Subject: Unmanned sprayer for our vegetable tunnels

We run leafy-vegetable tunnels and do our own crop spraying and repairs. Walking with a lance is slow and puts people in the mist. We want a battery-electric, radio-controlled boom sprayer that straddles one bed and treats a whole tunnel in one pass. We would take 100 a year.

The tunnels are 8 m wide between posts. The boom should cover that width, yet leave 0.4 m clear of the posts on each side. If it touches a post it must give way and recover undamaged. We need 300 mm of height adjustment by remote control. For moving, everything must pass a door 1.8 m wide.

The wheels run in furrows with 100 mm wide floors, spaced at 1.25 to 1.45 m. The machine must pass over a crop 800 mm high and 800 mm wide. One wheel may ride 100 mm above its neighbour. Outside, it must turn on a 4 m radius and climb a 1 in 10 ramp.

It should carry 100 kg of spray liquid and 12 L of clean water for washing hands, and weigh 160 kg empty. We spray at 1 m/s and travel at up to 1.6 m/s. It must stop within 1 m on level ground. A charge should last two hours of spraying, and the machine 1,500 working hours, in wet air of up to 45 °C with chemicals in it.

Our aim is USD 9,000 each. Our fitters must be able to get wear parts from ordinary dealers.

Your shop, as we understand it, has CNC mills and lathes, welding, a press brake, laser, saws, tube bending and powder coating. Its suppliers offer castings, forgings, mouldings in plastic and rubber, extrusions, gears, grinding, springs and circuit boards.

## Design

**What the tunnel and the furrow demand**

The parts add up to an estimated 189 kg. With 100 kg of spray and 15 kg of water, I design for 304 kg, or about 750 N per wheel on average. On a 1 in 10 ramp, with a rolling resistance of 0.1 assumed, the machine needs 304 × 9.81 × 0.2 = 596 N. That is 127 N m at each of two driven wheels of 425 mm radius.

**Straddling a bed on narrow wheels**

1. **Four wheels, with the tank above the bed.** An overhead gantry would need rails in every tunnel. A machine in one furrow would balance its tank on a 100 mm floor. Four wheels on a 1,600 mm wheelbase need neither. The tank's centre lies 775 mm ahead of the rear axle, so 48% of the liquid loads the driven front wheels.

2. **Tall, thin wheels.** They are 850 mm in diameter and 40 mm wide over the lugs, which leaves room in the furrow. A rolled 32 × 2.5 tube forms the rim, with three spokes; on a wall of 1.8 the spoke welds would last an estimated 1,270 hours of rolling, too few for 1,500. All four wheels are alike, so one spare fits anywhere.

3. **Sliding legs.** Level 33.7 × 2.6 tubes slide in reamed sleeves. Five pin holes, 25 mm apart, set the track from 1,250 to 1,450 mm. At full width 130 mm stays in the sleeve. The wheel then acts 335 mm outside its mouth: 750 × 0.335 = 251 N m. Over 1,835 mm³ this gives 137 MPa even if one of a leg's two tubes takes it all. A side load of 200 N at the ground adds up to 245 N m; the sum makes 270 MPa, under the steel's 355. On a front leg, peak drive adds a couple: 471 N × 1.155 / 0.36 × 0.25 = 378 N m in each tube. With the rest shared equally that makes 341 MPa, only 4% under, so a thicker tube or a full frame calculation must come before release.

**Driving without putting motors in the crop**

4. **Motor high, gears low.** A direct hub motor would have to make all 127 N m itself, down in the wet foliage. A chain would need guarding and tensioning there. I put each motor 970 to 1,110 mm above the furrow and run a 20 mm shaft down a 50 mm column to a bevel pair. The motor gives 4.3 N m × 9 × 4 × 0.88 = 136 N m at the wheel, against 127. At 36 rpm the machine travels at 1.6 m/s. At the 200 N m peak the shaft carries about 53 N m, or 60 MPa in the 16.5 mm core beside its keyseats; the reducer takes 110 N m at peak.

5. **Steer the whole front portal.** Knuckles would add two pivots, a linkage and an actuator. One central spindle lets the driven wheels steer by their speed difference. At rated torque they make 2 × 320 N × 0.625 m = 400 N m. A wheel that drags 300 N more than its partner asks for 188. The price is that only the wheels hold the steering.

6. **Size the spindle for drive, not weight.** Peak drive puts 941 N at the ground, 1.21 m below the spindle's shoulder. The 1,139 N m gives 138 MPa in a 45 mm journal with a 24 mm cable bore. Hence 42CrMo4 and two 32009 taper bearings.

7. **Let the front axle rock.** A 40 mm pin in two plastic bushes allows ±6°, or 131 mm across the narrowest track. Pegs in slots end the movement.

**A wide boom among posts**

8. **One pair of links.** A parallelogram would keep the nozzles upright but doubles the links and pivots. I draw one rigid frame, with nozzles that lean. The boom weighs about 16 kg and asks 16 × 9.81 × 0.385 = 60 N m. The 1,500 N actuator gives at least 166 N m on its shortest lever, 111 mm. Its screw holds the boom without power.

9. **Wings folded by hand.** Powered folding would add two drives for a job done at the tunnel door. A gas spring working over centre holds each wing open or folded.

10. **A buffer behind each open wing.** A fixed stop would bend the pipe on a post. A 650 N gas spring on a 107.7 mm lever holds the wing with 70 N m. The folding spring and the wing's weight use up to 52 of these, so a post's push of 18 to 60 N m swings the wing back by up to 25°, and it returns. At 8° a sensor stops the machine. The pipe's tip can then yield another 0.67 m in the direction of travel; a post nearer the hinge leaves less.

**Liquid and power**

11. **A moulded tank in a steel cradle.** Blow moulding needs a dear tool for 100 tanks a year; rotational moulding doesn't. Four shoulder screws float in windows, so the HDPE can swell and shrink.

12. **A pump with room for stirring.** Twelve nozzles of 0.6 L/min and two of 1.0 at the boom's ends take 9.2 L/min, and the stirring jet 3.7. The pump gives 15.

13. **Two 25.6 V, 30 Ah packs in series.** They hold 1,536 Wh. Driving, pump and controls take an estimated 640 W, which gives 2.4 hours.

**Making 100 a year**

- Frame, legs and boom: sawn, bent or laser-cut S355, welded and powder coated; where the legs slide they are zinc-flake coated instead. Bearing seats, sleeves and most pivot holes are finished after welding, because heat moves them.
- Decks: bent S235. Housings and hatches: bent and rolled 5052 aluminium, to save weight.
- Gearcases and lids: sand-cast A356. At 200 a year a die-casting tool won't pay. The walls have draft, and only seats, joint faces and holes are machined.
- Motor housings: finned 6063 extrusion, sawn and bored. Caps are spun. The pivot block is milled and the end shields are turned, both from 6061.
- Shafts, axles and spacers: turned, with grinding where seals or bearings need it.
- Tyres: natural rubber, cured on the rims. Spray pipes: stainless tube.
- Bought: bearings, seals, bevel gears, reducers, stators, brakes, packs, drivers, pump, valves, nozzles, actuator and gas springs.

**Cables and hoses**

One trunk cable passes through the spindle, then along the nose and a keel to the controller. Motor cables dip before they enter the motors, so water drips off. The boom hoses hang in loops that allow lifting and folding.

**Assembly and service**

1. Weld, machine and coat the frames; cure the tyres on.
2. Build gearcases and motors on the bench and bolt them to the front legs.
3. Fit the rear hubs.
4. Fit the liquid parts and the controller to the rear deck.
5. Shrink the rocking pin and pegs into the hot pivot block. Fit its bearings when it is cold, set it on the spindle, fit the electrics to the front deck and join the axle to the frame.
6. Slide in the legs, pin and clamp them, and fit the wheels.
7. Lower in the tank and water can.
8. Pin on the boom, actuator and wings.
9. Lay cables and hoses, test with water, and close the housings.

Each housing comes off with four thumb screws; the front one's leads also part at a plug. A wheel comes off with one bolt.

**Check against the brief**

- 8 m coverage: missed over the straddled bed, as shown below; to be tested at the ends. There each tip nozzle has 755 mm to cover, where 0.6 L/min, the flow for 490, would give 65% of the dose. The larger tips of 1.0 L/min give 1.0 / 0.6 × 490 / 755 = 108%; a spray test must show how evenly. The tip nozzles must throw beyond the hardware.
- Post clearance of 0.4 m: met, 0.8 m a side at a 6.4 m span.
- Giving way to a post: to be tested.
- Height adjustment: met, 352 mm at the nozzles.
- 1.8 m door: met, 1.53 m folded at the widest track.
- Furrows: met, 40 mm wheels and 1,250 to 1,450 mm track.
- Crop passage: missed. Rigid parts leave 895 mm under the can and 914 mm between the hubs, but the boom hoses hang to about 450 mm. They must be led along the links, in loops that stay above 800 mm however the boom is lifted or folded.
- Wheel rise of 100 mm: met, 131 mm.
- 4 m turn: met at the middle of the rear axle, 3.6 m at 24° of steering; the outer front wheel then runs on 4.7 m. At the stops, 30°, it runs on 1.6 / sin 30° + 0.725 = 3.93 m.
- Ramp: to be tested. Rated torque is enough by about 7% at the assumed rolling resistance, and the grip is unknown: the front wheels need about 596 / (2 × 750) = 0.4, and more as the slope unloads them.
- 100 kg of liquid: met, an estimated 122 L to the brim, though the sight tube ends near 97 L.
- Clean water: met, about 15 L.
- Mass of 160 kg: missed by 29 kg. Can the buyer live with 189 kg? Reaching 160 would take a lighter, probably dearer frame.
- Speed: not shown. 1.6 m/s takes 36 × 36 = 1,296 rpm at the motor; its maker must confirm that under load at the packs' lowest voltage.
- Radio control: open. The receiver is drawn, but a hand transmitter must still be chosen, and the controller must stop the machine when the signal fails.
- Stopping: to be tested on wet soil. The brakes give 2 × 4 × 36 / 0.425 = 678 N, or about 0.6 m.
- Two hours a charge: to be tested.
- 1,500 hours: to be tested. The spoke welds at the rim are the limit. A wall of 2.5 mm instead of 1.8 raises the rim tube's section modulus from 1,221 to 1,587 mm³. A weld's life grows with the cube of that: 1,270 × (1,587 / 1,221)³ = 2,790 hours of rolling. The rims' added weight takes about 5% off, which leaves 2,650.
- Wet air at 45 °C: to be tested. Most units are sealed, but the lift's driver chip would overheat if the boom moved without a pause. The controller therefore lets the lift run for 24 s, one full stroke, in any two minutes. A test at 45 °C must show whether that is rest enough. Resistance to chemicals is unproven: natural rubber, bare aluminium and brass must be checked against the buyer's list of sprays.
- USD 9,000: not costed; suppliers' quotes must be added up first. The sand castings, moulded tank, common wheels, hand folding and lack of a steering drive serve it.
- Dealer parts: met for bearings, seals, screws and nozzles; missed for tyres, which are cured on the rims and come from us with a whole wheel. Will the buyer accept that? A dealer's tyre would need a wheel designed round it.

Two faults remain in the spray pattern. The nozzles lean with the boom, by 55° over its full travel: 29° from upright at the bottom, 26° at the top. Spray tests at both ends must show whether the dose holds; if not, the links must become a parallelogram. The inner two stand 1,100 mm apart, against 490 along each pipe, so coverage of the straddled bed needs a spray test. At 490 / 1,100 it gets less than half the dose, so the boom beam needs a fifteenth nozzle in its middle; with the larger tips at the ends, nozzles and jet then take 13.5 of the pump's 15 L/min. Its flow must be measured at 3 bar, where it may give less than its rating. The middle nozzle's mount and feed have to be worked out together with the boom hoses' new route. The model that follows has neither, and can't be released until both are put right.

design.py (build123d, millimetres) builds the pieces and their assembly, and ends with product, the parts list, where each made piece names the folder of its shop programs. Its other words: bodies: what moves as one, the first standing still; joins: how the copies of a body hold; joints: a tree, each at 0 in the pose drawn; stops: copies that meet at the end of a range; loops: pins that close a linkage; couples: gears, screws, belts and cables; followers: pushed along until they touch; rolls: how it runs on the floor; cables: drawn only; order: each copy with the way it comes from, and how far; show: about six seconds of the product at work; along: threaded on before the wire is fixed; carries: the load of its use; yearly: how many are made in a year; spec: the ratings, loads, sizes and flows of such a product; drives: what moves each axis; tools: tool points with their payload. Part 1 of 5:

FILE: design.py
"""High-clearance electric boom sprayer for greenhouses.

x runs across the bed, y from the boom (rear) to the driven axle (front), z up.
"""
import functools
import math

from build123d import *


def steps(start, *ends):
    """The lengths of a turned piece, each given by its diameter and its end, as (diameter, from, to)."""
    return [(d, a, b) for (d, b), a in zip(ends, [start, *(end for _, end in ends)])]


def polar(r, degrees):
    return r * math.cos(math.radians(degrees)), r * math.sin(math.radians(degrees))


def corners(x, y):
    return [(x, y), (-x, y), (-x, -y), (x, -y)]


SIDES = (-1, 1)  # left, right
EDGE = 0.5  # lead-in chamfer of turned and bored pieces
EDGE_BREAK, DECK_BREAK = 0.3, 0.2  # on the cut edges of sheet that a hand meets, and of the decks; they are made, but not drawn
PITCH = {3: 0.5, 4: 0.7, 5: 0.8, 6: 1, 8: 1.25, 10: 1.5, 12: 1.75, 16: 2}  # ISO 261
CLEAR = {3: 3.4, 4: 4.5, 5: 5.5, 6: 6.6, 8: 9, 10: 11}  # ISO 273
KEYS = {5: (5, 3, 2.3), 6: (6, 3.5, 2.8), 8: (7, 4, 3.3)}  # DIN 6885, by width: height, depth in the shaft, depth in the hub

# ---- Stance
WHEEL_D, TRACK, WHEELBASE, LEG_X = 850, 1250, 1600, 540
AXLE_Z = WHEEL_D / 2
WHEEL_OUT = TRACK / 2 - LEG_X
SPOKE_POSE = (109, 75, 46, 108)

# ---- Wheel: z runs outward from its middle plane
RIM_R, RIM_TUBE, TYRE_W, TYRE_ROUND, PRIMER = 395, (32, 2.5), 38, 17, 0.05  # the rim's tube (EN 10305-3) lies inside the tyre
LUGS, LUG_ROOT, LUG_TIP, LUG_SIDE, LUG_OVER = 48, 30, 20, 20, 7
SPOKES, SPOKE_TUBE, SPOKE_PLAY = 3, (22, 2), 0.2  # each is MAG welded to the rim all round, by a fillet with legs of 5 that starts and ends at its side
SPOKE_FLARE = [(353, 13, 13), (370, 18, 14), (382, 32, 15)]  # rubber round each spoke's end: radius, half length, half width
HUB_D, HUB_L, WHEEL_BORE, WHEEL_KEY = 50, 50, 25, (8, 40)
WHEEL_HUB = steps(-HUB_L / 2, (HUB_D, HUB_L / 2)), steps(-HUB_L / 2, (WHEEL_BORE, HUB_L / 2))
SPOKE_FROM, SPOKE_TO = 22, RIM_R - 7
WEB_T, WEB_TIP, WEB_TIP_W, WEB_WAIST = 2, 190, 22, 54
END_WASHER = steps(0, (45, 5)), steps(0, (CLEAR[10], 5))

# ---- Legs: z runs up from the level tubes, x outward from the upright
LEG_TUBE, LEG_BEND, LEG_RUN, LEG_CHAMFER = (33.7, 2.6), 85, 380, 1
FRONT_Z, FRONT_TUBES, FRONT_MEET = 1155, (225, -135), (420, 595)  # level tubes: height, y; drop to where each brace meets the column
REAR_Z, REAR_TUBES, REAR_MEET = 1225, (0, 285), 535
TIE_TUBE, TIE_X, TIE_LAP, TIE_NOTCH = (28, 2), 115, 7, 34
SHIN_TUBE, SHIN_TOP, SHIN_LAP = (40, 3), 425, 80  # the rear leg's lower part, above the axle
SLEEVE_TUBE, SLEEVE_HALF = (40, 3), 390
# One jig gives sleeves and legs their spacing. After welding it guides the adjustable reamer that sizes each pair of sleeves in line; it holds a leg's
# two level tubes while they are welded, and is the gauge to which the leg is then straightened until it slides by hand.
# The tubes are zinc-flake coated and the bores zinc primed; both are kept free of powder, and greased
SLEEVE_BORE, SLEEVE_DEPTH, SLEEVE_MOUTH = 34.1, 235, 37
TRACK_PIN, TRACK_PIN_X, SLEEVE_PIN_HOLE, LEG_PIN_HOLE = (6, SLEEVE_TUBE[0]), 275, 6.2, 7
TRACK_STEP, TRACK_HOLES = 25, 5  # a leg slides out by up to 100; at its last hole 130 stay in its sleeves
SLIT_W, SLIT_L = 3, 80  # under each end of a sleeve, so that two band clamps close it on the leg
TRACK_CLAMP_X, TRACK_CLAMP_W, TRACK_SCREW_AT = (360, 380), 18, (22, -24, 0)

# ---- Free hub: z runs outward from the leg
HUB_TUBE_D = 60
HUB_BEARINGS, HUB_SEAL = (-50, 30), (32, 52, 7)  # the tube is packed with grease between its dust cap and a double-lip seal
HUB_TUBE = steps(-80, (HUB_TUBE_D, 55)), steps(-80, (51.98, -34.5), (46, HUB_BEARINGS[1]), (51.98, 55))  # seats of two 6205, M7; the inner one stays 0.5 off its shoulder
HUB_SPACER = steps(-35, (32, HUB_BEARINGS[1])), steps(-35, (25.2, HUB_BEARINGS[1]))
WHEEL_SEAT = WHEEL_OUT - HUB_L / 2
SHAFT_END = WHEEL_OUT + HUB_L / 2 - 2
STUB_AXLE = steps(-78, (16, -49), (25, 45), (HUB_SEAL[0], WHEEL_SEAT), (24.96, SHAFT_END)), []
STUB_RELIEF, END_THREAD = (13, -53.15, -49), 24

# ---- Gearcase: z runs outward from the column, y up
CASE_R, CASE_FACE, CASE_BACK, CASE_BOSS_R, CASE_END, CASE_DRAFT = 73, -30, 28, 34, 53, 1.5
CASE_ROOM_R, CASE_EAR_R, CASE_EAR_D, CASE_EAR_TOP, CASE_THREAD = 65, 78, 20, 4, 14
CASE_BORES = steps(CASE_FACE, (134, -25)), steps(CASE_BACK, (51.98, 43), (47, CASE_END))  # cover's register; 6205 and seal
CASE_EARS = [polar(CASE_EAR_R, 45 + 90 * k) for k in range(4)]
NECK_D, NECK_TOP, NECK_FLANGE, NECK_BLEND = 56, 102, 12, 2.5
CASE_RIB_T, NECK_RIB = 8, [(20, 50), (56, 50), (38, 92), (20, 92)]  # one on each side of the neck, up to its flange
NECK_BORES = steps(55, (39, 72), (42, NECK_TOP))  # two 32004, back to back
FLANGE_W, FLANGE_T, FLANGE_BOLTS, FLANGE_BORE, FLANGE_PILOT = 80, 8, corners(30, 30), 39, (42.2, 3)
GASKET_T, GASKET_SQUEEZE, LID_T, LID_BOSS_R, LID_END, LID_SPIGOT, LID_SPOT = 0.5, 0.1, 9, 31, -56, (133.9, -26), 14
LID_FACE = CASE_FACE - GASKET_T + GASKET_SQUEEZE
LID_HOLLOW = [(29, -20), (33, -38, 2), (57, -35, 2), (61, -20)]
LID_RIB_X, LID_RIB_T, LID_RIB_Y, LID_RIB_Z = 14, 5, (18, 67), (-54, -46)  # two ribs from the boss toward the neck
LID_SEAT = steps(-48, (40, -46), (47, LID_SPIGOT[1]))  # 6204
# The case is filled to its level plug with 0.3 L of semi-fluid gear grease, NLGI 00. A nipple on the neck feeds the pinion's bearings through their outer spacer
LID_DRAIN, LID_LEVEL, LID_VENT, LID_PORT_Z, PLUG_THREAD = (0, -50), (50, 0), (0, 50), -43.5, (10, 1)
LID_PORTS = [LID_DRAIN, LID_LEVEL, LID_VENT]
NIPPLE_PAD, NIPPLE_THREAD, SPACER_GROOVE, SPACER_HOLE = 15, 8, (39.5, 3.15), 2.5
NECK_RING, NECK_GROOVE = (52, 2), (57, 51, 1.5)  # an O-ring seals the neck to the column
CROWN_FOOT, CROWN_KEY_Z = -14, 7
OUTPUT_SHAFT = steps(-46, (20, -32), (27, -24), (32, CROWN_FOOT), (25, 43), (24.96, SHAFT_END)), []
SEAL_SLEEVE = steps(43, (30, WHEEL_SEAT)), steps(43, (25, WHEEL_SEAT))
MODULE, PINION_TEETH, CROWN_TEETH, TOOTH_TOE = 2.5, 12, 48, 0.7  # straight bevel gears; a tooth's inner end is 0.7 of its outer one
PRESSURE_ANGLE, TOOTH_SHIFT, TOOTH_FOOT, BACKLASH = 20, 0.4, 1.2, 0.2
BEVEL_RATIO, PLANET_RATIO = CROWN_TEETH // PINION_TEETH, 9
# Backlash and end play of both shafts are set with shims behind the bearings; the shims are not drawn

# ---- Column and motor: z runs up from the axle, x outward
COLUMN_TUBE, COLUMN_FROM, COLUMN_TO = (50, 3), NECK_TOP + FLANGE_T, 480
PINION_BACKS, PINION_END, SHAFT_KEY, SHAFT_KEY_Z = (84, 93), 135, (6, 20), (122, 149, 501)
INNER_SPACER = steps(PINION_BACKS[0], (26, PINION_BACKS[1])), steps(PINION_BACKS[0], (20.1, PINION_BACKS[1]))
OUTER_SPACER = steps(PINION_BACKS[0], (41.8, PINION_BACKS[1])), steps(PINION_BACKS[0], (36, PINION_BACKS[1]))
NIPPLE_Y = sum(PINION_BACKS) / 2
COUPLING, COUPLING_SCREW = (steps(110, (32, 160)), steps(110, (20, 160))), 122
CARRIER_FLOOR, SHAFT_FLOAT = 516, 2  # the shaft stops short of the floor of the reducer's bore
UPRIGHT_SHAFT = steps(PINION_END, (19.97, 170), (20, 480), (19.97, CARRIER_FLOOR - SHAFT_FLOAT)), []
REDUCER_Z, BAND_Z, MOTOR_Z, FINS_Z, FINS_TOP, SHIELD_TOP, CAP_TOP = COLUMN_TO + FLANGE_T, 520, 545, 553, 623, 635, 685
MOTOR_D, BAND_D, FIN_ROOT, FIN_TIP, FINS, FIN_W = 140, 118, 123, 136, 48, 3
MOTOR_TIES = [polar(65, 45 + 90 * k) for k in range(4)]
STATOR_Z, STATOR_D, STATOR_L, ROTOR_BORE = 568, 115, 25, 72
HOUSING_CORE = 108
HOUSING_BORE = steps(FINS_Z, (112, STATOR_Z), (115.05, FINS_TOP))
MOTOR_BEARINGS, WAVE_WASHER, WAVE_SQUEEZE = (547, 618), (34.6, 29, 0.4, 1.7), 0.2  # the lower bearing slides in its seat, on a wave washer that is 3.8 high when free
LOWER_SHIELD = steps(MOTOR_Z - 2, (103.95, MOTOR_Z), (MOTOR_D, FINS_Z), (111.95, FINS_Z + 3), (46, 558)), steps(MOTOR_Z - 2, (28, MOTOR_BEARINGS[0] - WAVE_WASHER[3]), (35, 558))
UPPER_SHIELD = steps(618, (46, FINS_TOP - 3), (115, FINS_TOP), (MOTOR_D, SHIELD_TOP)), steps(618, (34.98, 629), (26, SHIELD_TOP))
CAP_RING, CAP_GROOVE = (137, 2), (137.3, 631.35, 634)  # an O-ring seals the cap
MOTOR_SHAFT = steps(524, (13.98, 544), (15, 558), (20.05, 596), (19.96, 618), (15, 631), (13.98, 661)), []
MOTOR_KEY, MOTOR_KEY_Z, ROTOR_KEY_Z = (5, 16), (533.5, 650), 578
ROTOR_HUB = steps(562, (78, STATOR_Z - 2), (ROTOR_BORE - 0.04, 595)), steps(562, (20, 595))
BRAKE_L, BRAKE_SCREWS, BRAKE_RELEASE = 42.3, [polar(36, 90 + 120 * k) for k in range(3)], [(-34, 0), (34, 0)]
READER_SCREWS, ENCODER_Z = [(34, -9), (34, 9)], 602
LEAD_X, LEAD_WAY = -50, 6  # the brake's lead passes the upper shield
MOTOR_PAD, MOTOR_GLAND_Z, GLAND_THREAD = (67, 11), 604.5, (16, 1.5, 8)  # a pad among the fins on the inner side takes the cable's gland
CAP_T, CAP_BORE, CAP_BEND, CAP_SCREWS, CAP_SCREW_Z, CAP_SCREW_DEPTH = 1, MOTOR_D + 0.4, 20, (0, 120, 240), 627.5, 9
CAP_LEAD, CAP_LEAN, CAP_LEAD_BEND = 3, 18, 4  # the cap's mouth flares wider than the fitted O-ring, and leads it in over a round (ISO 3601-2)

# ---- Axle frames and decks
RIB_T, RIB_H, RIB_X, PIVOT_RIB_X = 4, 28, 290, 115
RIB_HOLE, RIB_HOLE_PITCH, RIB_HOLES = 30, 52, 3  # they lighten the rear ribs where these bend least
DECK_FOOT_X, DECK_FOOT_W = 346, (30, 56)  # on each sleeve, inside its clamps: width on the sleeve and under the deck
BEARER_H, BEARER_OFF = 18, 4  # a bar on the rear sleeves carries the deck under each end of the can's shoulder
DECK_T, DECK_LIP, DECK_BEND = 1.5, 26, 1.5
HOOD_PLAY, LIP_LEAD, LIP_LEAN = 1.5, 8, 25  # a housing clears its deck all round, and the lips' tops lean in to lead it on
FRONT_DECK_Z, REAR_DECK_Z = FRONT_Z + RIB_H, REAR_Z + RIB_H
REAR_TOP = REAR_DECK_Z + DECK_T
PIVOT_PLATE_T, PIVOT_PLATE_Y, PIVOT_PLATE_BAY = 12, (-116, 60), (72, 40, -64)  # bay in its rear edge: half widths, floor
REAR_BEAM, REAR_BEAM_HALF, REAR_BEAM_Y = (30, 30, 2), 517, -45

# ---- Housings
SKIN, SKIN_BEND = 1.5, 2
FRONT_HALF, FRONT_Y, FRONT_H, FRONT_ROUND = 525, (-135, 270), 189, 50
REAR_HALF, REAR_Y, REAR_H, REAR_ROUND = 515, (-40, 315), 209, 45
MOUTH_HALF, MOUTH_H, MOUTH_R = 405, 127, 20
FRONT_KNOBS, REAR_KNOBS, KNOB_Z = (-20, 160), (65, 215), 16
HANG_HOLE, HANG_HOLE_AT = 3, (222, 10)  # the front housing hangs by these holes in its ends while it is coated
PANEL_HOLE, STOP_AT, KEY_AT, CHARGE_AT = 22.3, (-60, 135), (10, 135), (80, 135)  # on the right end of the front housing
HATCH_LAP, HINGE_L, HINGE_H, HINGE_EDGE, HINGE_SCREWS = 8, 120, 6.5, 6, corners(17, 42)
FRONT_HATCH_X, FRONT_HATCH_LOW, FRONT_PULL_Z = (-480, -30), 37, 97
FRONT_HINGE_Y = 165  # the front hatch wraps over the housing's shoulder to a hinge on its top
REAR_HATCH_Y, REAR_HINGE_X, REAR_HATCH_LOW, REAR_PULL_Z = (10, 270), -400, 100, 137
PULL_CUT = (88, 28)

# ---- Steering and rocking: heights from the floor, y from the front axle
STEER, ROCK = 30, 6
# The spindle stands through the deck on bare steel, centred by its spigot: its seat is faced and bored after welding, and masked, as are the washers' places
SPINDLE_SEAT, SPINDLE_HOLE, SPINDLE_DECK_HOLE = (102, 1), 30, 106
SPINDLE_Z = FRONT_DECK_Z - SPINDLE_SEAT[1]
SPINDLE = steps(SPINDLE_Z - 5, (SPINDLE_HOLE - 0.04, SPINDLE_Z), (100, 1195), (55, 1210), (45, 1292), (36, 1303)), steps(SPINDLE_Z - 5, (24, 1303))
SPINDLE_RELIEF, SPINDLE_THREAD, SPINDLE_FILLET = (42.5, 1275.85, 1279), (45, 1.5), 1
SPINDLE_BOLTS = [polar(38, 60 * k) for k in range(6)]
BLOCK_HALF, BLOCK_Y, BLOCK_Z, BLOCK_R = 48, (-95, 48), (1200, 1280), 8
BLOCK_BORE = steps(BLOCK_Z[0], (74.96, 1230), (67, 1260), (74.96, BLOCK_Z[1]))  # two 32009 and a seal, P7
PIVOT_SHIELD_T = 0.3
ROCK_Z, PIN_D, PIN_SEAT, PIN_SHRINK = 1232, 40, 50, 0.08  # the bare block at 140 C and the pin from dry ice have 0.08 of play
CROSS_SCREW, CROSS_SCREW_Y, PIN_GROOVE_W = (8, 16), -56, 8.5  # its tip stands in a groove all round the pin, so the pin may lie at any angle
PEG_D, PEG_HOLE, PEG_R, PEG_L, PEG_SEAT, PEG_ANGLES = 16, 15.96, 43, 50, 35, (48, 132)  # with one front wheel off the ground they carry 860 N m
PEGS = [polar(PEG_R, a) for a in PEG_ANGLES]
ANGLE_SCREWS, ANGLE_THREAD = [(-14, -54), (14, -54)], 10
NOSE_D, NOSE_L, NOSE_BUSH, NOSE_SEAT = 50, 300, (PIN_D, 44, 30, 52, 2), 29
NOSE = steps(0, (NOSE_D, NOSE_L)), steps(0, (NOSE_BUSH[1], NOSE_SEAT), (42, NOSE_L - NOSE_SEAT), (NOSE_BUSH[1], NOSE_L))
NOSE_FRONT = WHEELBASE + BLOCK_Y[0] - NOSE_BUSH[4]
PIN_L = PIN_SEAT + NOSE_L + 2 * NOSE_BUSH[4] + 0.3
ROCK_PLATE_T, ROCK_PLATE_BACK, ROCK_SLOT = 10, 3, PEG_D + 1.4  # coated, the slots clear the pegs by 0.6 a side
ROCK_PLATE_SIDE = [(35, -35, 20), (35, 6, 10), (51, 23, 10), (51, 54, 14)]  # narrow where the stop posts pass
POST_D, POST_R, POST_H = 25, 131, 65  # the posts end above the nose's axis, and under the rock plate's flare at full rock
POST_TURN = STEER + math.degrees(math.asin((NOSE_D + POST_D) / 2 / POST_R))
STOP_POSTS = [polar(POST_R, -90 + side * POST_TURN) for side in SIDES]

# ---- Frame and tank
RAIL_TUBE, RAIL_X, RAIL_Y, RAIL_Z, RAIL_BEND = (28, 2), 320, (350, 1225), 1280, 84
RAIL_LEG = (RAIL_Y[1] - RAIL_Y[0]) / 2
TANK_Z, TANK_Y, TANK_WALL, TANK_BLEND = 1175, 775, 4, 8
STRAP, STRAP_Y, STRAP_BEND = (8, 20), (520, 865, 1120), 25
KEEL, KEEL_X = (40, 30, 2), 190
KEEL_TOP = TANK_Z - STRAP[0]
FRAME_POST, POST_LAP = (40, 40, 2), 6
KEEL_Y = (REAR_TUBES[1] - FRAME_POST[1] / 2, RAIL_Y[1] + FRAME_POST[1] / 2)
CROSS_BEAM, CROSS_HALF = (40, 60, 2.5), KEEL_X - FRAME_POST[0] / 2
STAY_KNEE, STAY_BEND, STAY_PLAY = 425, 56, 0.05
# Four flat diagonals lead the wheels' drive and brake moment from the nose to the rail's corners and the posts' feet
DIAGONAL_T, UPPER_LEAN, LOWER_LEAN, UPPER_SEAT = 5, 10, -16, 338.6
UPPER_DIAGONAL = [(NOSE_D / 2, 1395), (NOSE_D / 2, 1438), (314, 1225, 40), (334, 1190), (300, 1172), (270, 1214)]  # out from the nose's axis, y
LOWER_DIAGONAL = [(NOSE_D / 2, 1350), (NOSE_D / 2, 1388), (214, KEEL_Y[1]), (181, KEEL_Y[1])]
SIDE_PLATE, SIDE_PLATE_AT, NAME_PLATE, NAME_PLATE_Y = (390, 62, 1.5), (685, 1217), (112, 58, 1), 795
TANK_CORE = (230, 335)
TANK_SIDE = [(0, 0, 0), (66, 0, 25), (70, 120, 6), (105, 120, 14), (101, 243, 40), (0, 250, 0)]  # out from the core, up, corner radius
FILLER_Y, FILLER_D, FILLER_TOP, FILLER_HOLE, FILLER_THREAD = -200, 150, 265, 124, (150, 6)
FLUTES, FLUTE_R, FLUTE_OUT, FLUTE_TOP = (-290, -175, -58, 58, 175, 290), 10, 72, 96
BEAD_R, BEAD_DEPTH, ROOF_BEADS, FLOOR_BEADS = 22, 7, (-50, 90, 230), (-110, 110)
SIGHT_X, SIGHT_R, SIGHT_FACE, SIGHT_Z, SIGHT_HOLE = -140, 18, 46, (34, 200), 10
OUTLET_AT, OUTLET_HOLE = (0, -200), 24
LEVEL_AT, LEVEL_HOLE = (50, 0), 16  # in still liquid, 200 from the outlet
BOSS_D, BOSS_H, BOSS_HOLE, BOSS_SPIGOT = 34, 6, 22, 4  # spin-weld bosses in the walls of tank and can
RETURN_X, JET_X, PORT_Z, JET_BORE = -120, -30, 45, 2  # in the rear wall
# The tank lies in its cradle. Two shoulder screws a side stand in windows of tabs under the rail, and keep it there without clamping it:
# each may be 5 off across or along and 3 in height, for moulding, welding and heat
HOLD_Y, HOLD_Z, HOLD_TAB = (-215, 215), 82, (30, 13, 13, 3)  # tab: width, reach under and over the screw, thickness
HOLD_SCREW, HOLD_WINDOW, HOLD_GAP = (8, 16), (18, 14, 4), 5
HOLD_BOSS_H, HOLD_SPIGOT, HOLD_FLOOR = 3.5, 11, -9
CAN_AT, CAN_Z, CAN_CORE, CAN_WALL = (-110, 150), 895, (100, 55), 3
CAN_SHOULDER = REAR_TOP - CAN_Z
CAN_SIDE = [(0, 0, 0), (29, 0, 20), (35, CAN_SHOULDER, 4), (52, CAN_SHOULDER, 6), (51, 400, 15), (0, 402, 0)]
CAN_NECK_X, CAN_NECK_D, CAN_NECK_TOP, CAN_NECK_HOLE, CAN_THREAD, CAN_CUT = -55, 56, 426, 40, (61, 6), 40  # neck
TAP_Z = 70

# ---- Lift frame: y runs along the links toward the machine, z square to the frame
LIFT_AT, LIFT_SLOPE, LIFT_RANGE = (0, -100, 1370), 16, (-13, 42)
BOOM_TUBE, LINK_TUBE, LINK_X, LINK_TAIL, BEAM_Y = (40, 30, 2), (30, 30, 2), 495, 20, -385
BEAM_FACE, BEAM_TOP = BEAM_Y + BOOM_TUBE[0] / 2, BOOM_TUBE[1] / 2
LUG_T, CHEEK_GAP, PIVOT_HOLE, PIVOT_BUSH = 4, 34.5, 12, (12, 14, 9, 20, 1)  # the four cheeks, and each pair of ears, are reamed in line after welding, and their holes masked
CHEEK_TOP, CHEEK_CAP_T = 1401, 3  # the caps stand clear of the raised links, so that the actuator always reaches its end switch
CHEEK = [(-60, 1215), (-60, REAR_DECK_Z), (-42, REAR_DECK_Z), (-42, 1290), (-68, 1312), (-80, CHEEK_TOP), (-120, CHEEK_TOP), (-120, 1215)]
CHEEK_WEB = (1215, 1322)
TAB_W, TAB_Z = 52, (1185, 1293)
EAR_GAP, EAR_R, EAR_ROOT, EAR_HOLE, EAR_REACH = 22, 10, 24, 6, 26
EAR_RIB = [(EAR_REACH, 50), (20, 50, 3), (8, 11, 6)]  # the frame's ears run up the tab to the top of the beam: 72 MPa at the actuator's 1500 N
ACTUATOR_AT = (0, REAR_BEAM_Y - REAR_BEAM[0] / 2 - LUG_T - EAR_REACH, 1203)  # behind the beam
ACTUATOR_SHUT, ACTUATOR_STROKE = 306, 140  # its own end switches end the lift's range

# ---- Wings: x runs outward from the hinge
HINGE_X, FOLD, BEAM_HALF = 680, 90, 705
ARM_TUBE, ARM_X, ARM_TOP, WING_BUSH = (40, 40, 1.5), (-120, 525), -17, (20, 23, 16.5, 30, 1.5)
HINGE_T = 6
ARM_LOW, ARM_MID, HINGE_TOP = ARM_TOP - ARM_TUBE[1], ARM_TOP - ARM_TUBE[1] / 2, BEAM_TOP + HINGE_T
WING_PIN = steps(-66.9, (30, -58.9), (19.96, -BEAM_TOP), (15.96, 20), (12, 40)), []
WING_PIN_HEX = (24, 6)  # across flats, height: a spanner holds the pin's head while its nut is turned
WING_PIN_RELIEF, WING_PIN_HOLE = (9.4, 20, 23.15), 16
BEAM_BOSS_D, ARM_BOSS_D = 25, 30  # welded through the tubes, so that the pin's nut and the bushes bear on solid metal
BEAM_BOSS = steps(-BEAM_TOP, (BEAM_BOSS_D, HINGE_TOP)), steps(-BEAM_TOP, (WING_PIN_HOLE, HINGE_TOP))
ARM_BOSS = steps(ARM_LOW, (ARM_BOSS_D, ARM_TOP)), steps(ARM_LOW, (WING_BUSH[1], ARM_TOP))
WING_STOP_D, WING_STOP_L, WING_STOP_THREAD = 18, 48, 17
WING_STOP = (-(ARM_TUBE[0] + WING_STOP_D) / 2, 75)  # it meets the arm when the wing is folded
WING_STOP_BAR = steps(-WING_STOP_L, (WING_STOP_D, 0)), []
# An open wing rests with a striker on its tail against a buffer: a plunger on a damped gas spring that is preloaded to 70 N m, where the folding
# spring and the wing's weight ask 52 at most. A wing that meets a post yields at 18 to 60 N m, which is 48 at its pipe's clamp, where the pipe
# bears 55, and comes back by itself. The buffer's z runs forward from the plunger's face
BREAK_BACK, STRIKER_D, STRIKER_L = 25, 16, 26
STRIKER_AT = (-104, (ARM_TUBE[0] + STRIKER_D) / 2)
STRIKER_R, BUFFER_LEAN = math.hypot(*STRIKER_AT), math.degrees(math.atan2(STRIKER_AT[1], -STRIKER_AT[0]))
BUFFER_LEVER, BUFFER_TRAVEL = polar(STRIKER_R, BREAK_BACK)  # when the plunger meets the cap
BUFFER_FORCE, BUFFER_STROKE, BUFFER_BODY, BUFFER_L, BUFFER_STUD = 650, 50, 85, 140, 7  # the gas spring
PLUNGER_D, PLUNGER_BORE, PLUNGER_FLOOR = 24.4, 18.5, 9  # acetal in stainless steel, with 0.6 of play: nothing rusts or needs grease
BUFFER_TUBE, BUFFER_Z, BUFFER_CAP_T = (28, 1.5), (48, PLUNGER_FLOOR + BUFFER_L), 7
PLUNGER_L = BUFFER_Z[1] - BUFFER_TRAVEL
BUFFER_X, BUFFER_WEB_L = (STRIKER_R + BUFFER_LEVER) / 2, 42
SENSOR_AT, SENSOR_THREAD, SENSOR_L, SENSOR_HOLE = (-90, -8), (12, 1), 45, 13  # it looks through the beam at the open wing's tail
STRUT_ROOT, STRUT_END, STRUT_Z = (55, 65), (434, 36), -1.5  # dead centre at half the fold; 33 N m open or folded, against 14 of weight at either end of the lift
STRUT_SHOULDER, STRUT_POST_D = 12, 16
STRUT_POST_L = HINGE_TOP - STRUT_Z - STRUT_SHOULDER / 2
STRUT_POST = steps(-STRUT_POST_L, (STRUT_POST_D, 0)), []
HINGE_PLATE = [(-106, -20), (22, -20), (72, 56), (69, 80), (-18, 91), (-42, 89), (-106, 39)]
STRUT_TAB = (40, 30)
CLAMP_X, CLAMP_PLATE, CLAMP_H, CLAMP_BOLT = (-55, 465), (30, 54, 8), 36, 16.5  # DIN 3015-1, group 3: body 50 x 36 x 30, screws 33 apart
PIPE, PIPE_X = (20, 1), (-275, 2380)  # it sags about 50 at the tip, and is drawn straight
PIPE_Z = ARM_LOW - CLAMP_PLATE[2] - CLAMP_H / 2
NOZZLE_PITCH, NOZZLE_HOLE = 490, 7
NOZZLE_X = [-130 + NOZZLE_PITCH * k for k in range(6)]

# ---- What stands on the decks: middle, and screws from below
BATTERY, BATTERY_AT, BATTERY_STRAP, STRAP_FOOT = (195, 130, 155), [(side * 335, 120) for side in SIDES], 40, 28
BATTERY_SCREW, BATTERY_STOP, BATTERY_PLAY = BATTERY[1] / 2 + 19, (12, 80, 5), 0.5
BATTERY_PAD, PAD_SQUEEZE = (BATTERY_STRAP, 110, 5), 1.5
DRIVER_AT, DRIVER_SCREWS = [(side * 385, -55) for side in SIDES], [(-60, 0), (60, 0)]
FUSE_AT, FUSE_SCREWS = (-170, 150), [(0, -40), (0, 40)]
CONTACTOR_AT, CONTACTOR_SCREWS = (-35, 170), [(-32, 0), (32, 0)]
CONVERTER_AT, CONVERTER_SCREWS = (175, 130), [(0, -55), (0, 55)]
TRUNK_AT, MOTOR_LEAD_X, GROMMET_HOLE = (0, 100), 200, 20
SUCTION_HOSE, PRESSURE_HOSE, BOOM_HOSE, JET_HOSE = (16, 22), (10, 16), (8, 12), (6, 11)  # bore, which is the size of its tails, and outside
STRAINER_AT, STRAINER_HOLE, STRAINER_SCREWS = (-385, 230), 30, [(0, -28), (0, 28)]  # strainer and regulator stand at the hatch
PUMP_AT, PUMP_SCREWS = (165, 200), corners(42, 40)
VALVES_AT, VALVE_SCREWS, VALVE_OUTLETS, TAIL_HOLE = (190, 50), [(-62, 0), (62, 0)], (-28, 28), 18
REGULATOR_AT, REGULATOR_SCREWS, RETURN_TAIL, JET_TAIL = (-385, 85), [(-28, 0), (28, 0)], (0, 12), (0, -12)
RECEIVER_AT, RECEIVER_SCREWS, AERIAL_HOLE = (245, 94), [(-24, 0), (24, 0)], 14
BOX_AT, BOX, BOX_SCREWS, BOX_LID_SCREWS = (431, 150), (140, 280, 48), [(0, -130), (0, 130)], corners(62, 132)
BOARD, BOARD_X, BOARD_Z, BOARD_HOLE = (96, 244, 1.6), 16, 11, 3.2  # 35 lie between the glands' wall and the terminals
BOARD_HOLES = [*((-31, y) for y in (-98, -42, 14, 70, 98)), *((41, y) for y in (-98, 14, 98))]  # a screw stands beside every terminal
GLAND_PITCH, GLAND_Z = 28, 19
GLAND_Y = {name: GLAND_PITCH * (k - 4) for k, name in enumerate(("liquid", "valves", "radio", "lift", "wings", "level", "angle", "trunk", "pump"))}
RISER_X = 314  # where leads come up through the rear deck
TRUNK_UP, SENSOR_LEAD, BOOM_LEAD = ((RISER_X, BOX_AT[1] + y) for y in (GLAND_Y["trunk"], GLAND_Y["level"] + GLAND_PITCH / 2, GLAND_Y["lift"] + GLAND_PITCH / 2))


def spread(middle, places):
    return [(middle[0] + x, middle[1] + y) for x, y in places]


FRONT_UNIT_SCREWS = [*(p for at in DRIVER_AT for p in spread(at, DRIVER_SCREWS)), *spread(FUSE_AT, FUSE_SCREWS), *spread(CONTACTOR_AT, CONTACTOR_SCREWS), *spread(CONVERTER_AT, CONVERTER_SCREWS)]
REAR_UNIT_SCREWS = [*spread(STRAINER_AT, STRAINER_SCREWS), *spread(PUMP_AT, PUMP_SCREWS), *spread(VALVES_AT, VALVE_SCREWS), *spread(REGULATOR_AT, REGULATOR_SCREWS), *spread(RECEIVER_AT, RECEIVER_SCREWS), *spread(BOX_AT, BOX_SCREWS)]
BATTERY_SCREWS = [(x, y + side * BATTERY_SCREW) for x, y in BATTERY_AT for side in SIDES]
BOARD_SCREWS = spread((BOARD_X, 0), BOARD_HOLES)
FRONT_GROMMETS = [*((side * MOTOR_LEAD_X, 0) for side in SIDES), TRUNK_AT]
REAR_GROMMETS = [TRUNK_UP, SENSOR_LEAD, BOOM_LEAD]
REAR_TAILS = [*spread(VALVES_AT, [(x, 0) for x in VALVE_OUTLETS]), *spread(REGULATOR_AT, [RETURN_TAIL, JET_TAIL])]
CLINCH_HOLE = 6.4  # for a self-clinching nut M5
RIVET_HOLE, RIVET_HEAD, RIVET_L, RIVET_THREAD = 7, (10, 1), 8.5, 5.5  # rivet nut M5 as set; a housing's walls are drawn onto its head, and stay off the lip's coat

UP = (Align.CENTER, Align.CENTER, Align.MIN)
DOWN = (Align.CENTER, Align.CENTER, Align.MAX)
CUT = Mode.SUBTRACT


# ================================================================ Sketches and cutters that many pieces share


def contour(lengths, inside=False):
    """The line (r, z) along a turned outside or bore, with a chamfer on each edge that stands out."""
    way, line = -1 if inside else 1, []
    for k, (d, a, b) in enumerate(lengths):
        before = way * (d - lengths[k - 1][0]) / 2 if k else math.inf
        after = way * (d - lengths[k + 1][0]) / 2 if k + 1 < len(lengths) else math.inf
        first, last = (min(EDGE, rise) if rise > 0.2 else 0 for rise in (before, after))
        line += [(d / 2 - way * first, a), (d / 2, a + first), (d / 2, b - last), (d / 2 - way * last, b)]
    return [p for k, p in enumerate(line) if not k or math.dist(p, line[k - 1]) > 1e-6]


def upright(points):
    """A closed outline of (r, z), or (r, z, corner radius), in the XZ plane."""
    with BuildSketch(Plane.XZ) as outline:
        add(flat(points))
    return outline.sketch


def flat(points, radius=0):
    """A closed outline of (x, y) or (x, y, corner radius)."""
    area = sum(a[0] * b[1] - b[0] * a[1] for a, b in zip(points, [*points[1:], points[0]]))
    with BuildSketch() as outline:
        Polygon(*[p[:2] for p in (points if area > 0 else points[::-1])], align=None)
        for p in points:
            if r := p[2] if len(p) > 2 else radius:
                fillet(outline.vertices().sort_by_distance((p[0], p[1], 0))[0], r)
    return outline.sketch


def both_sides(half):
    """An outline from its right half."""
    return [*half, *((-x, *rest) for x, *rest in half[::-1])]


def turned(outside, bore):
    """The half section of a turned piece."""
    inner = contour(bore, True) if bore else [(0, outside[0][1]), (0, outside[-1][2])]
    return upright(contour(outside) + inner[::-1])


def bored(bore, mouths=SIDES):
    """The half section of a stepped bore, as a cutter, with a lead-in at its low (-1) and its high (1) mouth."""
    line = [(d / 2, z) for d, *ends in bore for z in ends]
    (first, low), (last, high) = line[0], line[-1]
    start = [(first + EDGE, low), (first, low + EDGE)] if -1 in mouths else line[:1]
    end = [(last, high - EDGE), (last + EDGE, high)] if 1 in mouths else line[-1:]
    return upright([(0, low), *start, *line[1:-1], *end, (0, high)])


def groove(d, low, high):
    """The half section of a relief groove, as a cutter."""
    return upright([(d / 2, low), (d, low), (d, high), (d / 2, high)])


def ring(od, bore, low, high):
    """A plain ring or disc about z."""
    with BuildPart() as part:
        with BuildSketch(Plane.XY.offset(low)):
            Circle(od / 2)
            if bore:
                Circle(bore / 2, mode=CUT)
        extrude(amount=high - low)
    return part.part


def rod(d, start, end):
    """A round bar or hole from one point to another."""
    way = Vector(end) - Vector(start)
    return Solid.make_cylinder(d / 2, way.length, Plane(start, z_dir=way))


def tapped(d, depth, at, along):
    """A blind tapped hole, with three pitches of drilled hole under its thread."""
    at, along = Vector(at), Vector(along)
    return rod(d, at, at + along * depth) + rod(d - PITCH[d], at, at + along * (depth + 3 * PITCH[d]))


def keyseat(key, shaft_d, z):
    """The seat of a DIN 6885 key in the +x side of a shaft."""
    with BuildPart() as seat:
        with BuildSketch(Plane.YZ.offset(shaft_d / 2 - KEYS[key[0]][1])):
            with Locations((0, z)):
                SlotOverall(key[1], key[0], rotation=90)
        extrude(amount=key[0])
    return seat.part


def keyway(width, bore, low, high):
    """The way for a DIN 6885 key in the +x side of a bore."""
    return Solid.make_box(bore / 2 + KEYS[width][2], width, high - low, Plane((0, -width / 2, low)))


def round_tube(size, plane=Plane.XY):
    with BuildSketch(plane) as section:
        Circle(size[0] / 2)
        Circle(size[0] / 2 - size[1], mode=CUT)
    return section.sketch


def box_tube(size, plane=Plane.XY):
    w, h, wall = size
    with BuildSketch(plane) as section:
        RectangleRounded(w, h, 1.5 * wall)
        RectangleRounded(w - 2 * wall, h - 2 * wall, 0.5 * wall, mode=CUT)
    return section.sketch


def bent_line(points, radius):
    with BuildLine() as line:
        FilletPolyline(*points, radius=radius)
    return line.wire()


def creases(part):
    """The edges at which two faces meet at an angle."""
    normals = {}
    for face in part.faces():
        for edge in face.edges().filter_by(lambda edge: edge.length > 0.001):
            normals.setdefault(edge, []).append(face.normal_at(edge @ 0.5))
    return [edge for edge, pair in normals.items() if pair[0].get_angle(pair[-1]) > 10]


def across(points):
    """The plane at the start of a line of points, square to it."""
    return Plane(points[0], z_dir=Vector(points[1]) - Vector(points[0]))


def moved_in(points, by):
    """An open line of (x, y, corner radius), moved to its left; its ends stay on their own squares."""
    ways = [(Vector(b[:2]) - Vector(a[:2])).normalized() for a, b in zip(points, points[1:])]
    line = []
    for p, a, b in zip(points, [ways[0], *ways], [*ways, ways[-1]]):
        shift = Vector(-a.Y - b.Y, a.X + b.X) * (by / (1 + a.dot(b)))
        line.append((p[0] + shift.X, p[1] + shift.Y, p[2] and p[2] - by * math.copysign(1, a.cross(b).Z)))
    return line


def folded(points, thickness, plane):
    """The section of a bent sheet: its face is the line of points, and the metal lies to the left."""
    with BuildSketch(plane) as section:
        add(flat([*points, *moved_in(points, thickness)[::-1]]))
    return section.sketch


# ================================================================ Wheels


def make_rim():
    with BuildPart() as rim:  # a hoop of tube, butt welded
        revolve(round_tube(RIM_TUBE, Plane.XZ.shift_origin((RIM_R, 0, 0))), Axis.Z)
    return rim.part


SPOKE_NOTCHES = [(HUB_D, (0, 0, -15), (0, 0, 15)), (RIM_TUBE[0], (RIM_R - SPOKE_PLAY, -15, 0), (RIM_R - SPOKE_PLAY, 15, 0))]


def make_spoke():
    with BuildPart() as spoke:
        extrude(round_tube(SPOKE_TUBE, Plane.YZ.offset(SPOKE_FROM)), SPOKE_TO - SPOKE_FROM)
        add([rod(*notch) for notch in SPOKE_NOTCHES], mode=CUT)
    return spoke.part


def make_wheel_hub():
    with BuildPart() as hub:
        revolve(turned(*WHEEL_HUB), Axis.Z)
        add(keyway(WHEEL_KEY[0], WHEEL_BORE, -HUB_L / 2, HUB_L / 2), mode=CUT)
    return hub.part


def make_wheel_web():
    turn = 360 / SPOKES
    tip = lambda k, side: Vector(WEB_TIP, side * WEB_TIP_W / 2).rotate(Axis.Z, k * turn)
    flank = lambda k, side: Vector(0.45 * WEB_TIP, side * 1.2 * WEB_TIP_W).rotate(Axis.Z, k * turn)
    with BuildPart() as web:
        with BuildSketch() as star:
            with BuildLine():
                for k in range(SPOKES):
                    Polyline(flank(k, -1), tip(k, -1), tip(k, 1), flank(k, 1))
                    ThreePointArc(flank(k, 1), polar(WEB_WAIST, (k + 0.5) * turn), flank(k + 1, -1))
            make_face()
            Circle(HUB_D / 2 + 0.1, mode=CUT)
        extrude(amount=WEB_T)
    return web.part


def tyre_lug():
    """One lug, which runs out to the +z side of the tread."""
    plan = lambda top, root, tip: flat([(RIM_R + 3, -root / 2), (top, -tip / 2), (top, tip / 2), (RIM_R + 3, root / 2)])
    with BuildPart() as lug:
        loft([Pos(0, 0, -LUG_OVER) * plan(AXLE_Z - 1, LUG_ROOT - 2, LUG_TIP - 2), plan(AXLE_Z, LUG_ROOT, LUG_TIP), Pos(0, 0, LUG_SIDE) * plan(AXLE_Z - 4, LUG_ROOT - 6, LUG_TIP - 6)], ruled=True)
    return lug.part


def spoke_flare():
    with BuildPart() as flare:
        for radius, along, across in SPOKE_FLARE:
            with BuildSketch(Plane.YZ.offset(radius)):
                Ellipse(along, across)
        loft()
    return flare.part


@functools.cache
def tyre_outside():
    with BuildPart() as tyre:
        with BuildSketch(Plane.XZ):
            with Locations((RIM_R, 0)):
                RectangleRounded(TYRE_W, TYRE_W, TYRE_ROUND)
        revolve(axis=Axis.Z)
        lug = tyre_lug()
        add([Rot(0, 0, 360 / LUGS * (k + 0.5)) * Rot(180 * (k % 2), 0, 0) * lug for k in range(LUGS)])
        with PolarLocations(0, SPOKES):
            add(spoke_flare())
    return tyre.part


def tyre_insert():
    """The room that the primed rim and the spokes take in the tyre and its mould."""
    with BuildPart() as insert:
        with BuildSketch(Plane.XZ):
            with Locations((RIM_R, 0)):
                SlotOverall(RIM_TUBE[0] + PRIMER, RIM_TUBE[0])
        revolve(axis=Axis.Z)
        add([rod(SPOKE_TUBE[0], (*polar(RIM_R - 60, 360 / SPOKES * k), 0), (*polar(RIM_R, 360 / SPOKES * k), 0)) for k in range(SPOKES)])
    return insert.part


def make_tyre():
    with BuildPart() as tyre:
        add(tyre_outside())
        add(tyre_insert(), mode=CUT)
    return tyre.part


def make_end_washer():
    with BuildPart() as washer:
        revolve(turned(*END_WASHER), Axis.Z)
    return washer.part


# ================================================================ Legs


def brace_line(y, drop, post_d):
    """A brace comes out of its sleeve, bends down, and ends where its far wall enters the upright."""
    lean = math.atan2(abs(y), drop)
    short = post_d / 2 - (LEG_TUBE[0] / 2 - LEG_TUBE[1]) * math.cos(lean)
    return [(-LEG_RUN, y, 0), (0, y, 0), (0, math.copysign(short, y), short / math.tan(lean) - drop)]


def brace_notch(y, drop, post_d):
    return post_d, (0, 0, (post_d + LEG_TUBE[0]) / 2 * drop / abs(y) + 10 - drop), (0, 0, -drop - 10)


FORE_BRACE, AFT_BRACE = ((y, drop, COLUMN_TUBE[0]) for y, drop in zip(FRONT_TUBES, FRONT_MEET))
REAR_BRACE = (REAR_TUBES[1], REAR_MEET, SHIN_TUBE[0])


def track_holes(y, side=1):
    places = [side * (TRACK_PIN_X - LEG_X - TRACK_STEP * k) for k in range(TRACK_HOLES)]
    return [(LEG_PIN_HOLE, (x, y - LEG_TUBE[0] / 2, 0), (x, y + LEG_TUBE[0] / 2, 0)) for x in places]


def leg_tube(line):
    with BuildPart() as tube:
        sweep(round_tube(LEG_TUBE, across(line)), bent_line(line, LEG_BEND))
        chamfer([end.outer_wire().edge() for end in tube.faces().filter_by(GeomType.PLANE)], LEG_CHAMFER)
        add([rod(*hole) for hole in track_holes(line[0][1])], mode=CUT)
    return tube.part


def right_brace(size):
    with BuildPart() as brace:
        add(leg_tube(brace_line(*size)))
        add(rod(*brace_notch(*size)), mode=CUT)
    return brace.part


def left_brace(size):
    with BuildPart() as brace:
        mirror(right_brace(size), Plane.YZ)
    return brace.part


def make_right_fore_brace():
    return right_brace(FORE_BRACE)


def make_left_fore_brace():
    return left_brace(FORE_BRACE)


def make_right_aft_brace():
    return right_brace(AFT_BRACE)


def make_left_aft_brace():
    return left_brace(AFT_BRACE)


def make_right_rear_brace():
    return right_brace(REAR_BRACE)


def make_left_rear_brace():
    return left_brace(REAR_BRACE)


THIGH_LINE = [(-LEG_RUN, 0, 0), (0, 0, 0), (0, 0, AXLE_Z + SHIN_TOP - SHIN_LAP - REAR_Z)]


def make_thigh():
    return leg_tube(THIGH_LINE)


SHIN_FROM = 23
SHIN_NOTCH = (HUB_TUBE_D, (-25, 0, 0), (25, 0, 0))


def make_shin():
    with BuildPart() as shin:
        extrude(round_tube(SHIN_TUBE, Plane.XY.offset(SHIN_FROM)), SHIN_TOP - SHIN_FROM)
        add(rod(*SHIN_NOTCH), mode=CUT)
    return shin.part


FRONT_SPAN, REAR_SPAN = FRONT_TUBES[0] - FRONT_TUBES[1], REAR_TUBES[1] - REAR_TUBES[0]


def tie_notches(span):
    return [(TIE_NOTCH, (-18, 0, z), (18, 0, z)) for z in (0, span)]


def leg_tie(span):
    with BuildPart() as tie:
        extrude(round_tube(TIE_TUBE, Plane.XY.offset(LEG_TUBE[0] / 2 - TIE_LAP)), span - LEG_TUBE[0] + 2 * TIE_LAP)
        add([rod(*notch) for notch in tie_notches(span)], mode=CUT)
    return tie.part


def make_front_leg_tie():
    return leg_tie(FRONT_SPAN)


def make_rear_leg_tie():
    return leg_tie(REAR_SPAN)


def make_column():
    with BuildPart() as column:
        extrude(round_tube(COLUMN_TUBE, Plane.XY.offset(COLUMN_FROM)), COLUMN_TO - COLUMN_FROM)
    return column.part


def make_column_flange():
    with BuildPart() as flange:
        with BuildSketch():
            RectangleRounded(FLANGE_W, FLANGE_W, 8)
            Circle(FLANGE_BORE / 2, mode=CUT)
            with Locations(*FLANGE_BOLTS):
                Circle(CLEAR[8] / 2, mode=CUT)
        extrude(amount=FLANGE_T)
        add(ring(FLANGE_PILOT[0], 0, FLANGE_T - FLANGE_PILOT[1], FLANGE_T), mode=CUT)  # takes the pilot of the reducer, or the pinion's upper bearing
    return flange.part


def make_hub_tube():
    with BuildPart() as tube:
        revolve(turned(*HUB_TUBE), Axis.Z)
    return tube.part


def make_hub_spacer():
    with BuildPart() as spacer:
        revolve(turned(*HUB_SPACER), Axis.Z)
    return spacer.part


def make_stub_axle():
    with BuildPart() as axle:
        revolve(turned(*STUB_AXLE), Axis.Z)
        revolve(groove(*STUB_RELIEF), Axis.Z, mode=CUT)
        add(keyseat(WHEEL_KEY, WHEEL_BORE, WHEEL_OUT - 1), mode=CUT)
        add(tapped(10, END_THREAD, (0, 0, SHAFT_END), (0, 0, -1)), mode=CUT)
    return axle.part


# ================================================================ Gearcase and what turns in it

CASE_LEAN = math.tan(math.radians(CASE_DRAFT))

def gearcase_room(stock=0):
    """The half section of the room round the crown wheel."""
    return upright([(0, CASE_FACE - stock), (CASE_ROOM_R + 0.5, CASE_FACE - stock), (CASE_ROOM_R + 0.5, CASE_FACE + 1), (CASE_ROOM_R - 1.5, CASE_BACK - 2, 4), (36, CASE_BACK), (0, CASE_BACK)])


def gearcase_pattern(stock=0):
    """The casting's outside, with so much stock on the faces that are machined."""
    face, end, top = CASE_FACE - stock, CASE_END + stock, NECK_TOP + stock
    with BuildPart() as case:
        revolve(upright([(0, face), (CASE_R + face * CASE_LEAN, face), (CASE_R, 0), (CASE_R - 1, CASE_BACK + 5, 12), (CASE_BOSS_R + 1, CASE_BACK + 11, 6), (CASE_BOSS_R, end), (0, end)]), Axis.Z)
        add(rod(NECK_D, (0, CASE_R - 20, 0), (0, NECK_TOP - 2, 0)))
        with BuildSketch(Plane.XY) as ears:
            with Locations(*CASE_EARS):
                Circle(CASE_EAR_D / 2)
        extrude(ears.sketch, face, taper=CASE_DRAFT)
        extrude(ears.sketch, CASE_EAR_TOP, taper=10)
        with BuildSketch(Plane.XY) as flange:
            with Locations((0, (top + 1 + NECK_TOP - NECK_FLANGE - 1) / 2)):
                Rectangle(FLANGE_W + 2, top + 2 - NECK_TOP + NECK_FLANGE)
        extrude(flange.sketch, FLANGE_W / 2, both=True, taper=CASE_DRAFT - 0.2)
        fillet([edge for edge in creases(case.part) if abs(math.hypot((edge @ 0.5).X, (edge @ 0.5).Z) - NECK_D / 2) < 0.01], NECK_BLEND)
        for side in SIDES:
            extrude(flat([(side * x, y) for x, y in NECK_RIB]), CASE_RIB_T / 2, both=True, taper=3)
        with BuildSketch(Plane.XY) as pad:
            with Locations((0, NIPPLE_Y)):
                Circle(NIPPLE_PAD / 2)
        extrude(pad.sketch, -FLANGE_W / 2, taper=CASE_DRAFT)
    return case.part


NECK = Plane((0, 0, 0), x_dir=(0, 0, 1), z_dir=(0, 1, 0))
NIPPLE_AT = (0, NIPPLE_Y, -FLANGE_W / 2)


def make_gearcase():
    with BuildPart() as case:
        add(gearcase_pattern())
        revolve(gearcase_room(), Axis.Z, mode=CUT)
        split(bisect_by=NECK.offset(NECK_TOP), keep=Keep.BOTTOM)
        revolve(bored(CASE_BORES[0], [-1]), Axis.Z, mode=CUT)
        revolve(bored(CASE_BORES[1]), Axis.Z, mode=CUT)
        revolve(NECK * bored(NECK_BORES, [1]), Axis.Y, mode=CUT)
        add([tapped(6, CASE_THREAD, (x, y, CASE_FACE), (0, 0, 1)) for x, y in CASE_EARS], mode=CUT)
        add([rod(8, (x, NECK_TOP, z), (x, NECK_TOP - NECK_FLANGE - 1, z)) for x, z in FLANGE_BOLTS], mode=CUT)
        add(NECK * ring(*NECK_GROOVE[:2], NECK_TOP - NECK_GROOVE[2], NECK_TOP), mode=CUT)
        add([tapped(6, NIPPLE_THREAD, NIPPLE_AT, (0, 0, 1)), rod(6 - PITCH[6], NIPPLE_AT, (0, NIPPLE_Y, 0))], mode=CUT)
    return case.part


def gearcase_outline():
    with BuildSketch() as outline:
        Circle(CASE_R - 1)
        with Locations(*CASE_EARS):
            Circle(CASE_EAR_D / 2 - 1)
    return outline.sketch


LID_PARTING = LID_FACE - LID_T - 2


def lid_rib():
    (inner, outer), (high, low) = LID_RIB_Y, LID_RIB_Z
    with BuildPart() as rib:
        with BuildSketch(Plane.XY.offset(LID_PARTING)):
            with Locations((0, (inner + outer) / 2)):
                SlotOverall(outer - inner, LID_RIB_T, rotation=90)
        extrude(amount=high - LID_PARTING, taper=3)
        split(bisect_by=Plane((0, outer, low), z_dir=(0, high - low, outer - LID_BOSS_R)))
    return rib.part


def gearcase_lid_pattern(stock=0):
    """The casting, with so much stock on the faces that are machined."""
    face, rim = LID_FACE + stock, CASE_R - 0.7
    with BuildPart() as lid:
        revolve(upright([(0, LID_END), (LID_BOSS_R - 1, LID_END, 5), (LID_BOSS_R + 1, LID_PARTING - 6, 6), (CASE_R - 12, LID_PARTING - 2, 20), (rim, LID_PARTING), (rim - (face - LID_PARTING) * CASE_LEAN, face), (0, face)]), Axis.Z)
        with BuildSketch(Plane.XY.offset(LID_PARTING)):
            with Locations(*CASE_EARS):
                Circle(CASE_EAR_D / 2 - 0.7)
        extrude(amount=face - LID_PARTING, taper=CASE_DRAFT)
        add([Pos(side * LID_RIB_X, 0) * lid_rib() for side in SIDES])
        spigot, top = LID_SPIGOT[0] / 2 + stock, LID_SPIGOT[1] + stock
        revolve(upright([(0, face), (spigot + stock / 4, face), (spigot, top), (0, top)]), Axis.Z)
        revolve(upright(LID_HOLLOW), Axis.Z, mode=CUT)
    return lid.part


def make_gearcase_lid():
    with BuildPart() as lid:
        add(gearcase_lid_pattern())
        revolve(bored(LID_SEAT, [1]), Axis.Z, mode=CUT)
        for x, y in CASE_EARS:
            add(rod(CLEAR[6], (x, y, LID_END), (x, y, LID_FACE)), mode=CUT)
            add(rod(LID_SPOT, (x, y, LID_END), (x, y, LID_FACE - LID_T)), mode=CUT)
        for x, y in LID_PORTS:
            add(rod(PLUG_THREAD[0], (x, y, LID_END), (x, y, LID_FACE)), mode=CUT)
            add(rod(LID_SPOT, (x, y, LID_END), (x, y, LID_PORT_Z)), mode=CUT)
    return lid.part


def make_gearcase_gasket():
    with BuildPart() as gasket:
        with BuildSketch():
            add(gearcase_outline())
            Circle(CASE_BORES[0][0][0] / 2 + 0.2, mode=CUT)
            with Locations(*CASE_EARS):
                Circle(CLEAR[6] / 2, mode=CUT)
        extrude(amount=GASKET_T)
    return gasket.part


def make_output_shaft():
    with BuildPart() as shaft:
        revolve(turned(*OUTPUT_SHAFT), Axis.Z)
        add([keyseat(WHEEL_KEY, WHEEL_BORE, z) for z in (CROWN_KEY_Z, WHEEL_OUT - 1)], mode=CUT)
        add(tapped(10, END_THREAD, (0, 0, SHAFT_END), (0, 0, -1)), mode=CUT)
    return shaft.part


def make_seal_sleeve():
    with BuildPart() as sleeve:
        revolve(turned(*SEAL_SLEEVE), Axis.Z)
    return sleeve.part


def make_inner_spacer():
    with BuildPart() as spacer:
        revolve(turned(*INNER_SPACER), Axis.Z)
    return spacer.part


GREASE_GROOVE = (SPACER_GROOVE[0], NIPPLE_Y - SPACER_GROOVE[1] / 2, NIPPLE_Y + SPACER_GROOVE[1] / 2)
GREASE_HOLES = [(SPACER_HOLE, (side * SPACER_GROOVE[0] / 2, 0, NIPPLE_Y), (side * 17, 0, NIPPLE_Y)) for side in SIDES]


def make_outer_spacer():
    with BuildPart() as spacer:
        revolve(turned(*OUTER_SPACER), Axis.Z)
        revolve(groove(*GREASE_GROOVE), Axis.Z, mode=CUT)
        add([rod(*hole) for hole in GREASE_HOLES], mode=CUT)
    return spacer.part


def make_coupling():
    (od, low, high), (bore, *_) = COUPLING[0][0], COUPLING[1][0]
    with BuildPart() as coupling:
        revolve(turned(*COUPLING), Axis.Z)
        add(keyway(SHAFT_KEY[0], bore, low, high), mode=CUT)
        add(rod(6, (0, 0, COUPLING_SCREW), (-od, 0, COUPLING_SCREW)), mode=CUT)
    return coupling.part


def make_upright_shaft():
    with BuildPart() as shaft:
        revolve(turned(*UPRIGHT_SHAFT), Axis.Z)
        add([keyseat(SHAFT_KEY, 20, z) for z in SHAFT_KEY_Z[1:]], mode=CUT)
    return shaft.part


# ================================================================ Motor


def fin_outline():
    """The extrusion's outside; a fin is left out where each tie screw lies, and three make way for the gland's pad."""
    fin = [(FIN_ROOT / 2, -FIN_W * 0.7), (FIN_TIP / 2, -FIN_W * 0.45), (FIN_TIP / 2, FIN_W * 0.45), (FIN_ROOT / 2, FIN_W * 0.7)]
    reach, half = MOTOR_PAD
    pad = [(FIN_ROOT / 2 - 1, -half), (reach, -half), (reach, half), (FIN_ROOT / 2 - 1, half)]
    points = []
    for k in range(FINS):
        shape = [(FIN_ROOT / 2, 0)] if k % (FINS // 4) == FINS // 8 else {0: pad, 1: []}.get(abs(k - FINS // 2), fin)
        points += [tuple(Vector(p).rotate(Axis.Z, 360 / FINS * k))[:2] for p in shape]
    return points


MOTOR_GLAND_HOLE = (GLAND_THREAD[0], (-MOTOR_PAD[0], 0, MOTOR_GLAND_Z), (1 - STATOR_D / 2, 0, MOTOR_GLAND_Z))


def make_motor_housing():
    with BuildPart() as housing:
        extrude(Plane.XY.offset(FINS_Z) * flat(fin_outline()), FINS_TOP - FINS_Z)
        revolve(upright([(0, FINS_Z), *contour(HOUSING_BORE, True), (0, FINS_TOP)]), Axis.Z, mode=CUT)
        add(rod(*MOTOR_GLAND_HOLE), mode=CUT)
    return housing.part


def make_lower_shield():
    with BuildPart() as shield:
        revolve(turned(*LOWER_SHIELD), Axis.Z)
        add([rod(CLEAR[5], (x, y, MOTOR_Z), (x, y, FINS_Z)) for x, y in MOTOR_TIES], mode=CUT)
    return shield.part


def make_upper_shield():
    under = FINS_TOP - 3
    with BuildPart() as shield:
        revolve(turned(*UPPER_SHIELD), Axis.Z)
        revolve(groove(*CAP_GROOVE), Axis.Z, mode=CUT)
        add([rod(CLEAR[5], (x, y, under), (x, y, SHIELD_TOP)) for x, y in MOTOR_TIES], mode=CUT)
        add(rod(LEAD_WAY, (LEAD_X, 0, under), (LEAD_X, 0, SHIELD_TOP)), mode=CUT)
        add([rod(4, (x, y, under), (x, y, SHIELD_TOP)) for x, y in BRAKE_SCREWS], mode=CUT)
        add([rod(3, (x, y, under), (x, y, SHIELD_TOP)) for x, y in READER_SCREWS], mode=CUT)
        add([tapped(4, CAP_SCREW_DEPTH, (*polar(MOTOR_D / 2, a), CAP_SCREW_Z), (*polar(-1, a), 0)) for a in CAP_SCREWS], mode=CUT)
    return shield.part


def make_motor_shaft():
    with BuildPart() as shaft:
        revolve(turned(*MOTOR_SHAFT), Axis.Z)
        add([keyseat(SHAFT_KEY, 20, ROTOR_KEY_Z), *(keyseat(MOTOR_KEY, 14, z) for z in MOTOR_KEY_Z)], mode=CUT)
    return shaft.part


def make_rotor_hub():
    with BuildPart() as hub:
        revolve(turned(*ROTOR_HUB), Axis.Z)
        add(keyway(SHAFT_KEY[0], *ROTOR_HUB[1][0]), mode=CUT)
    return hub.part
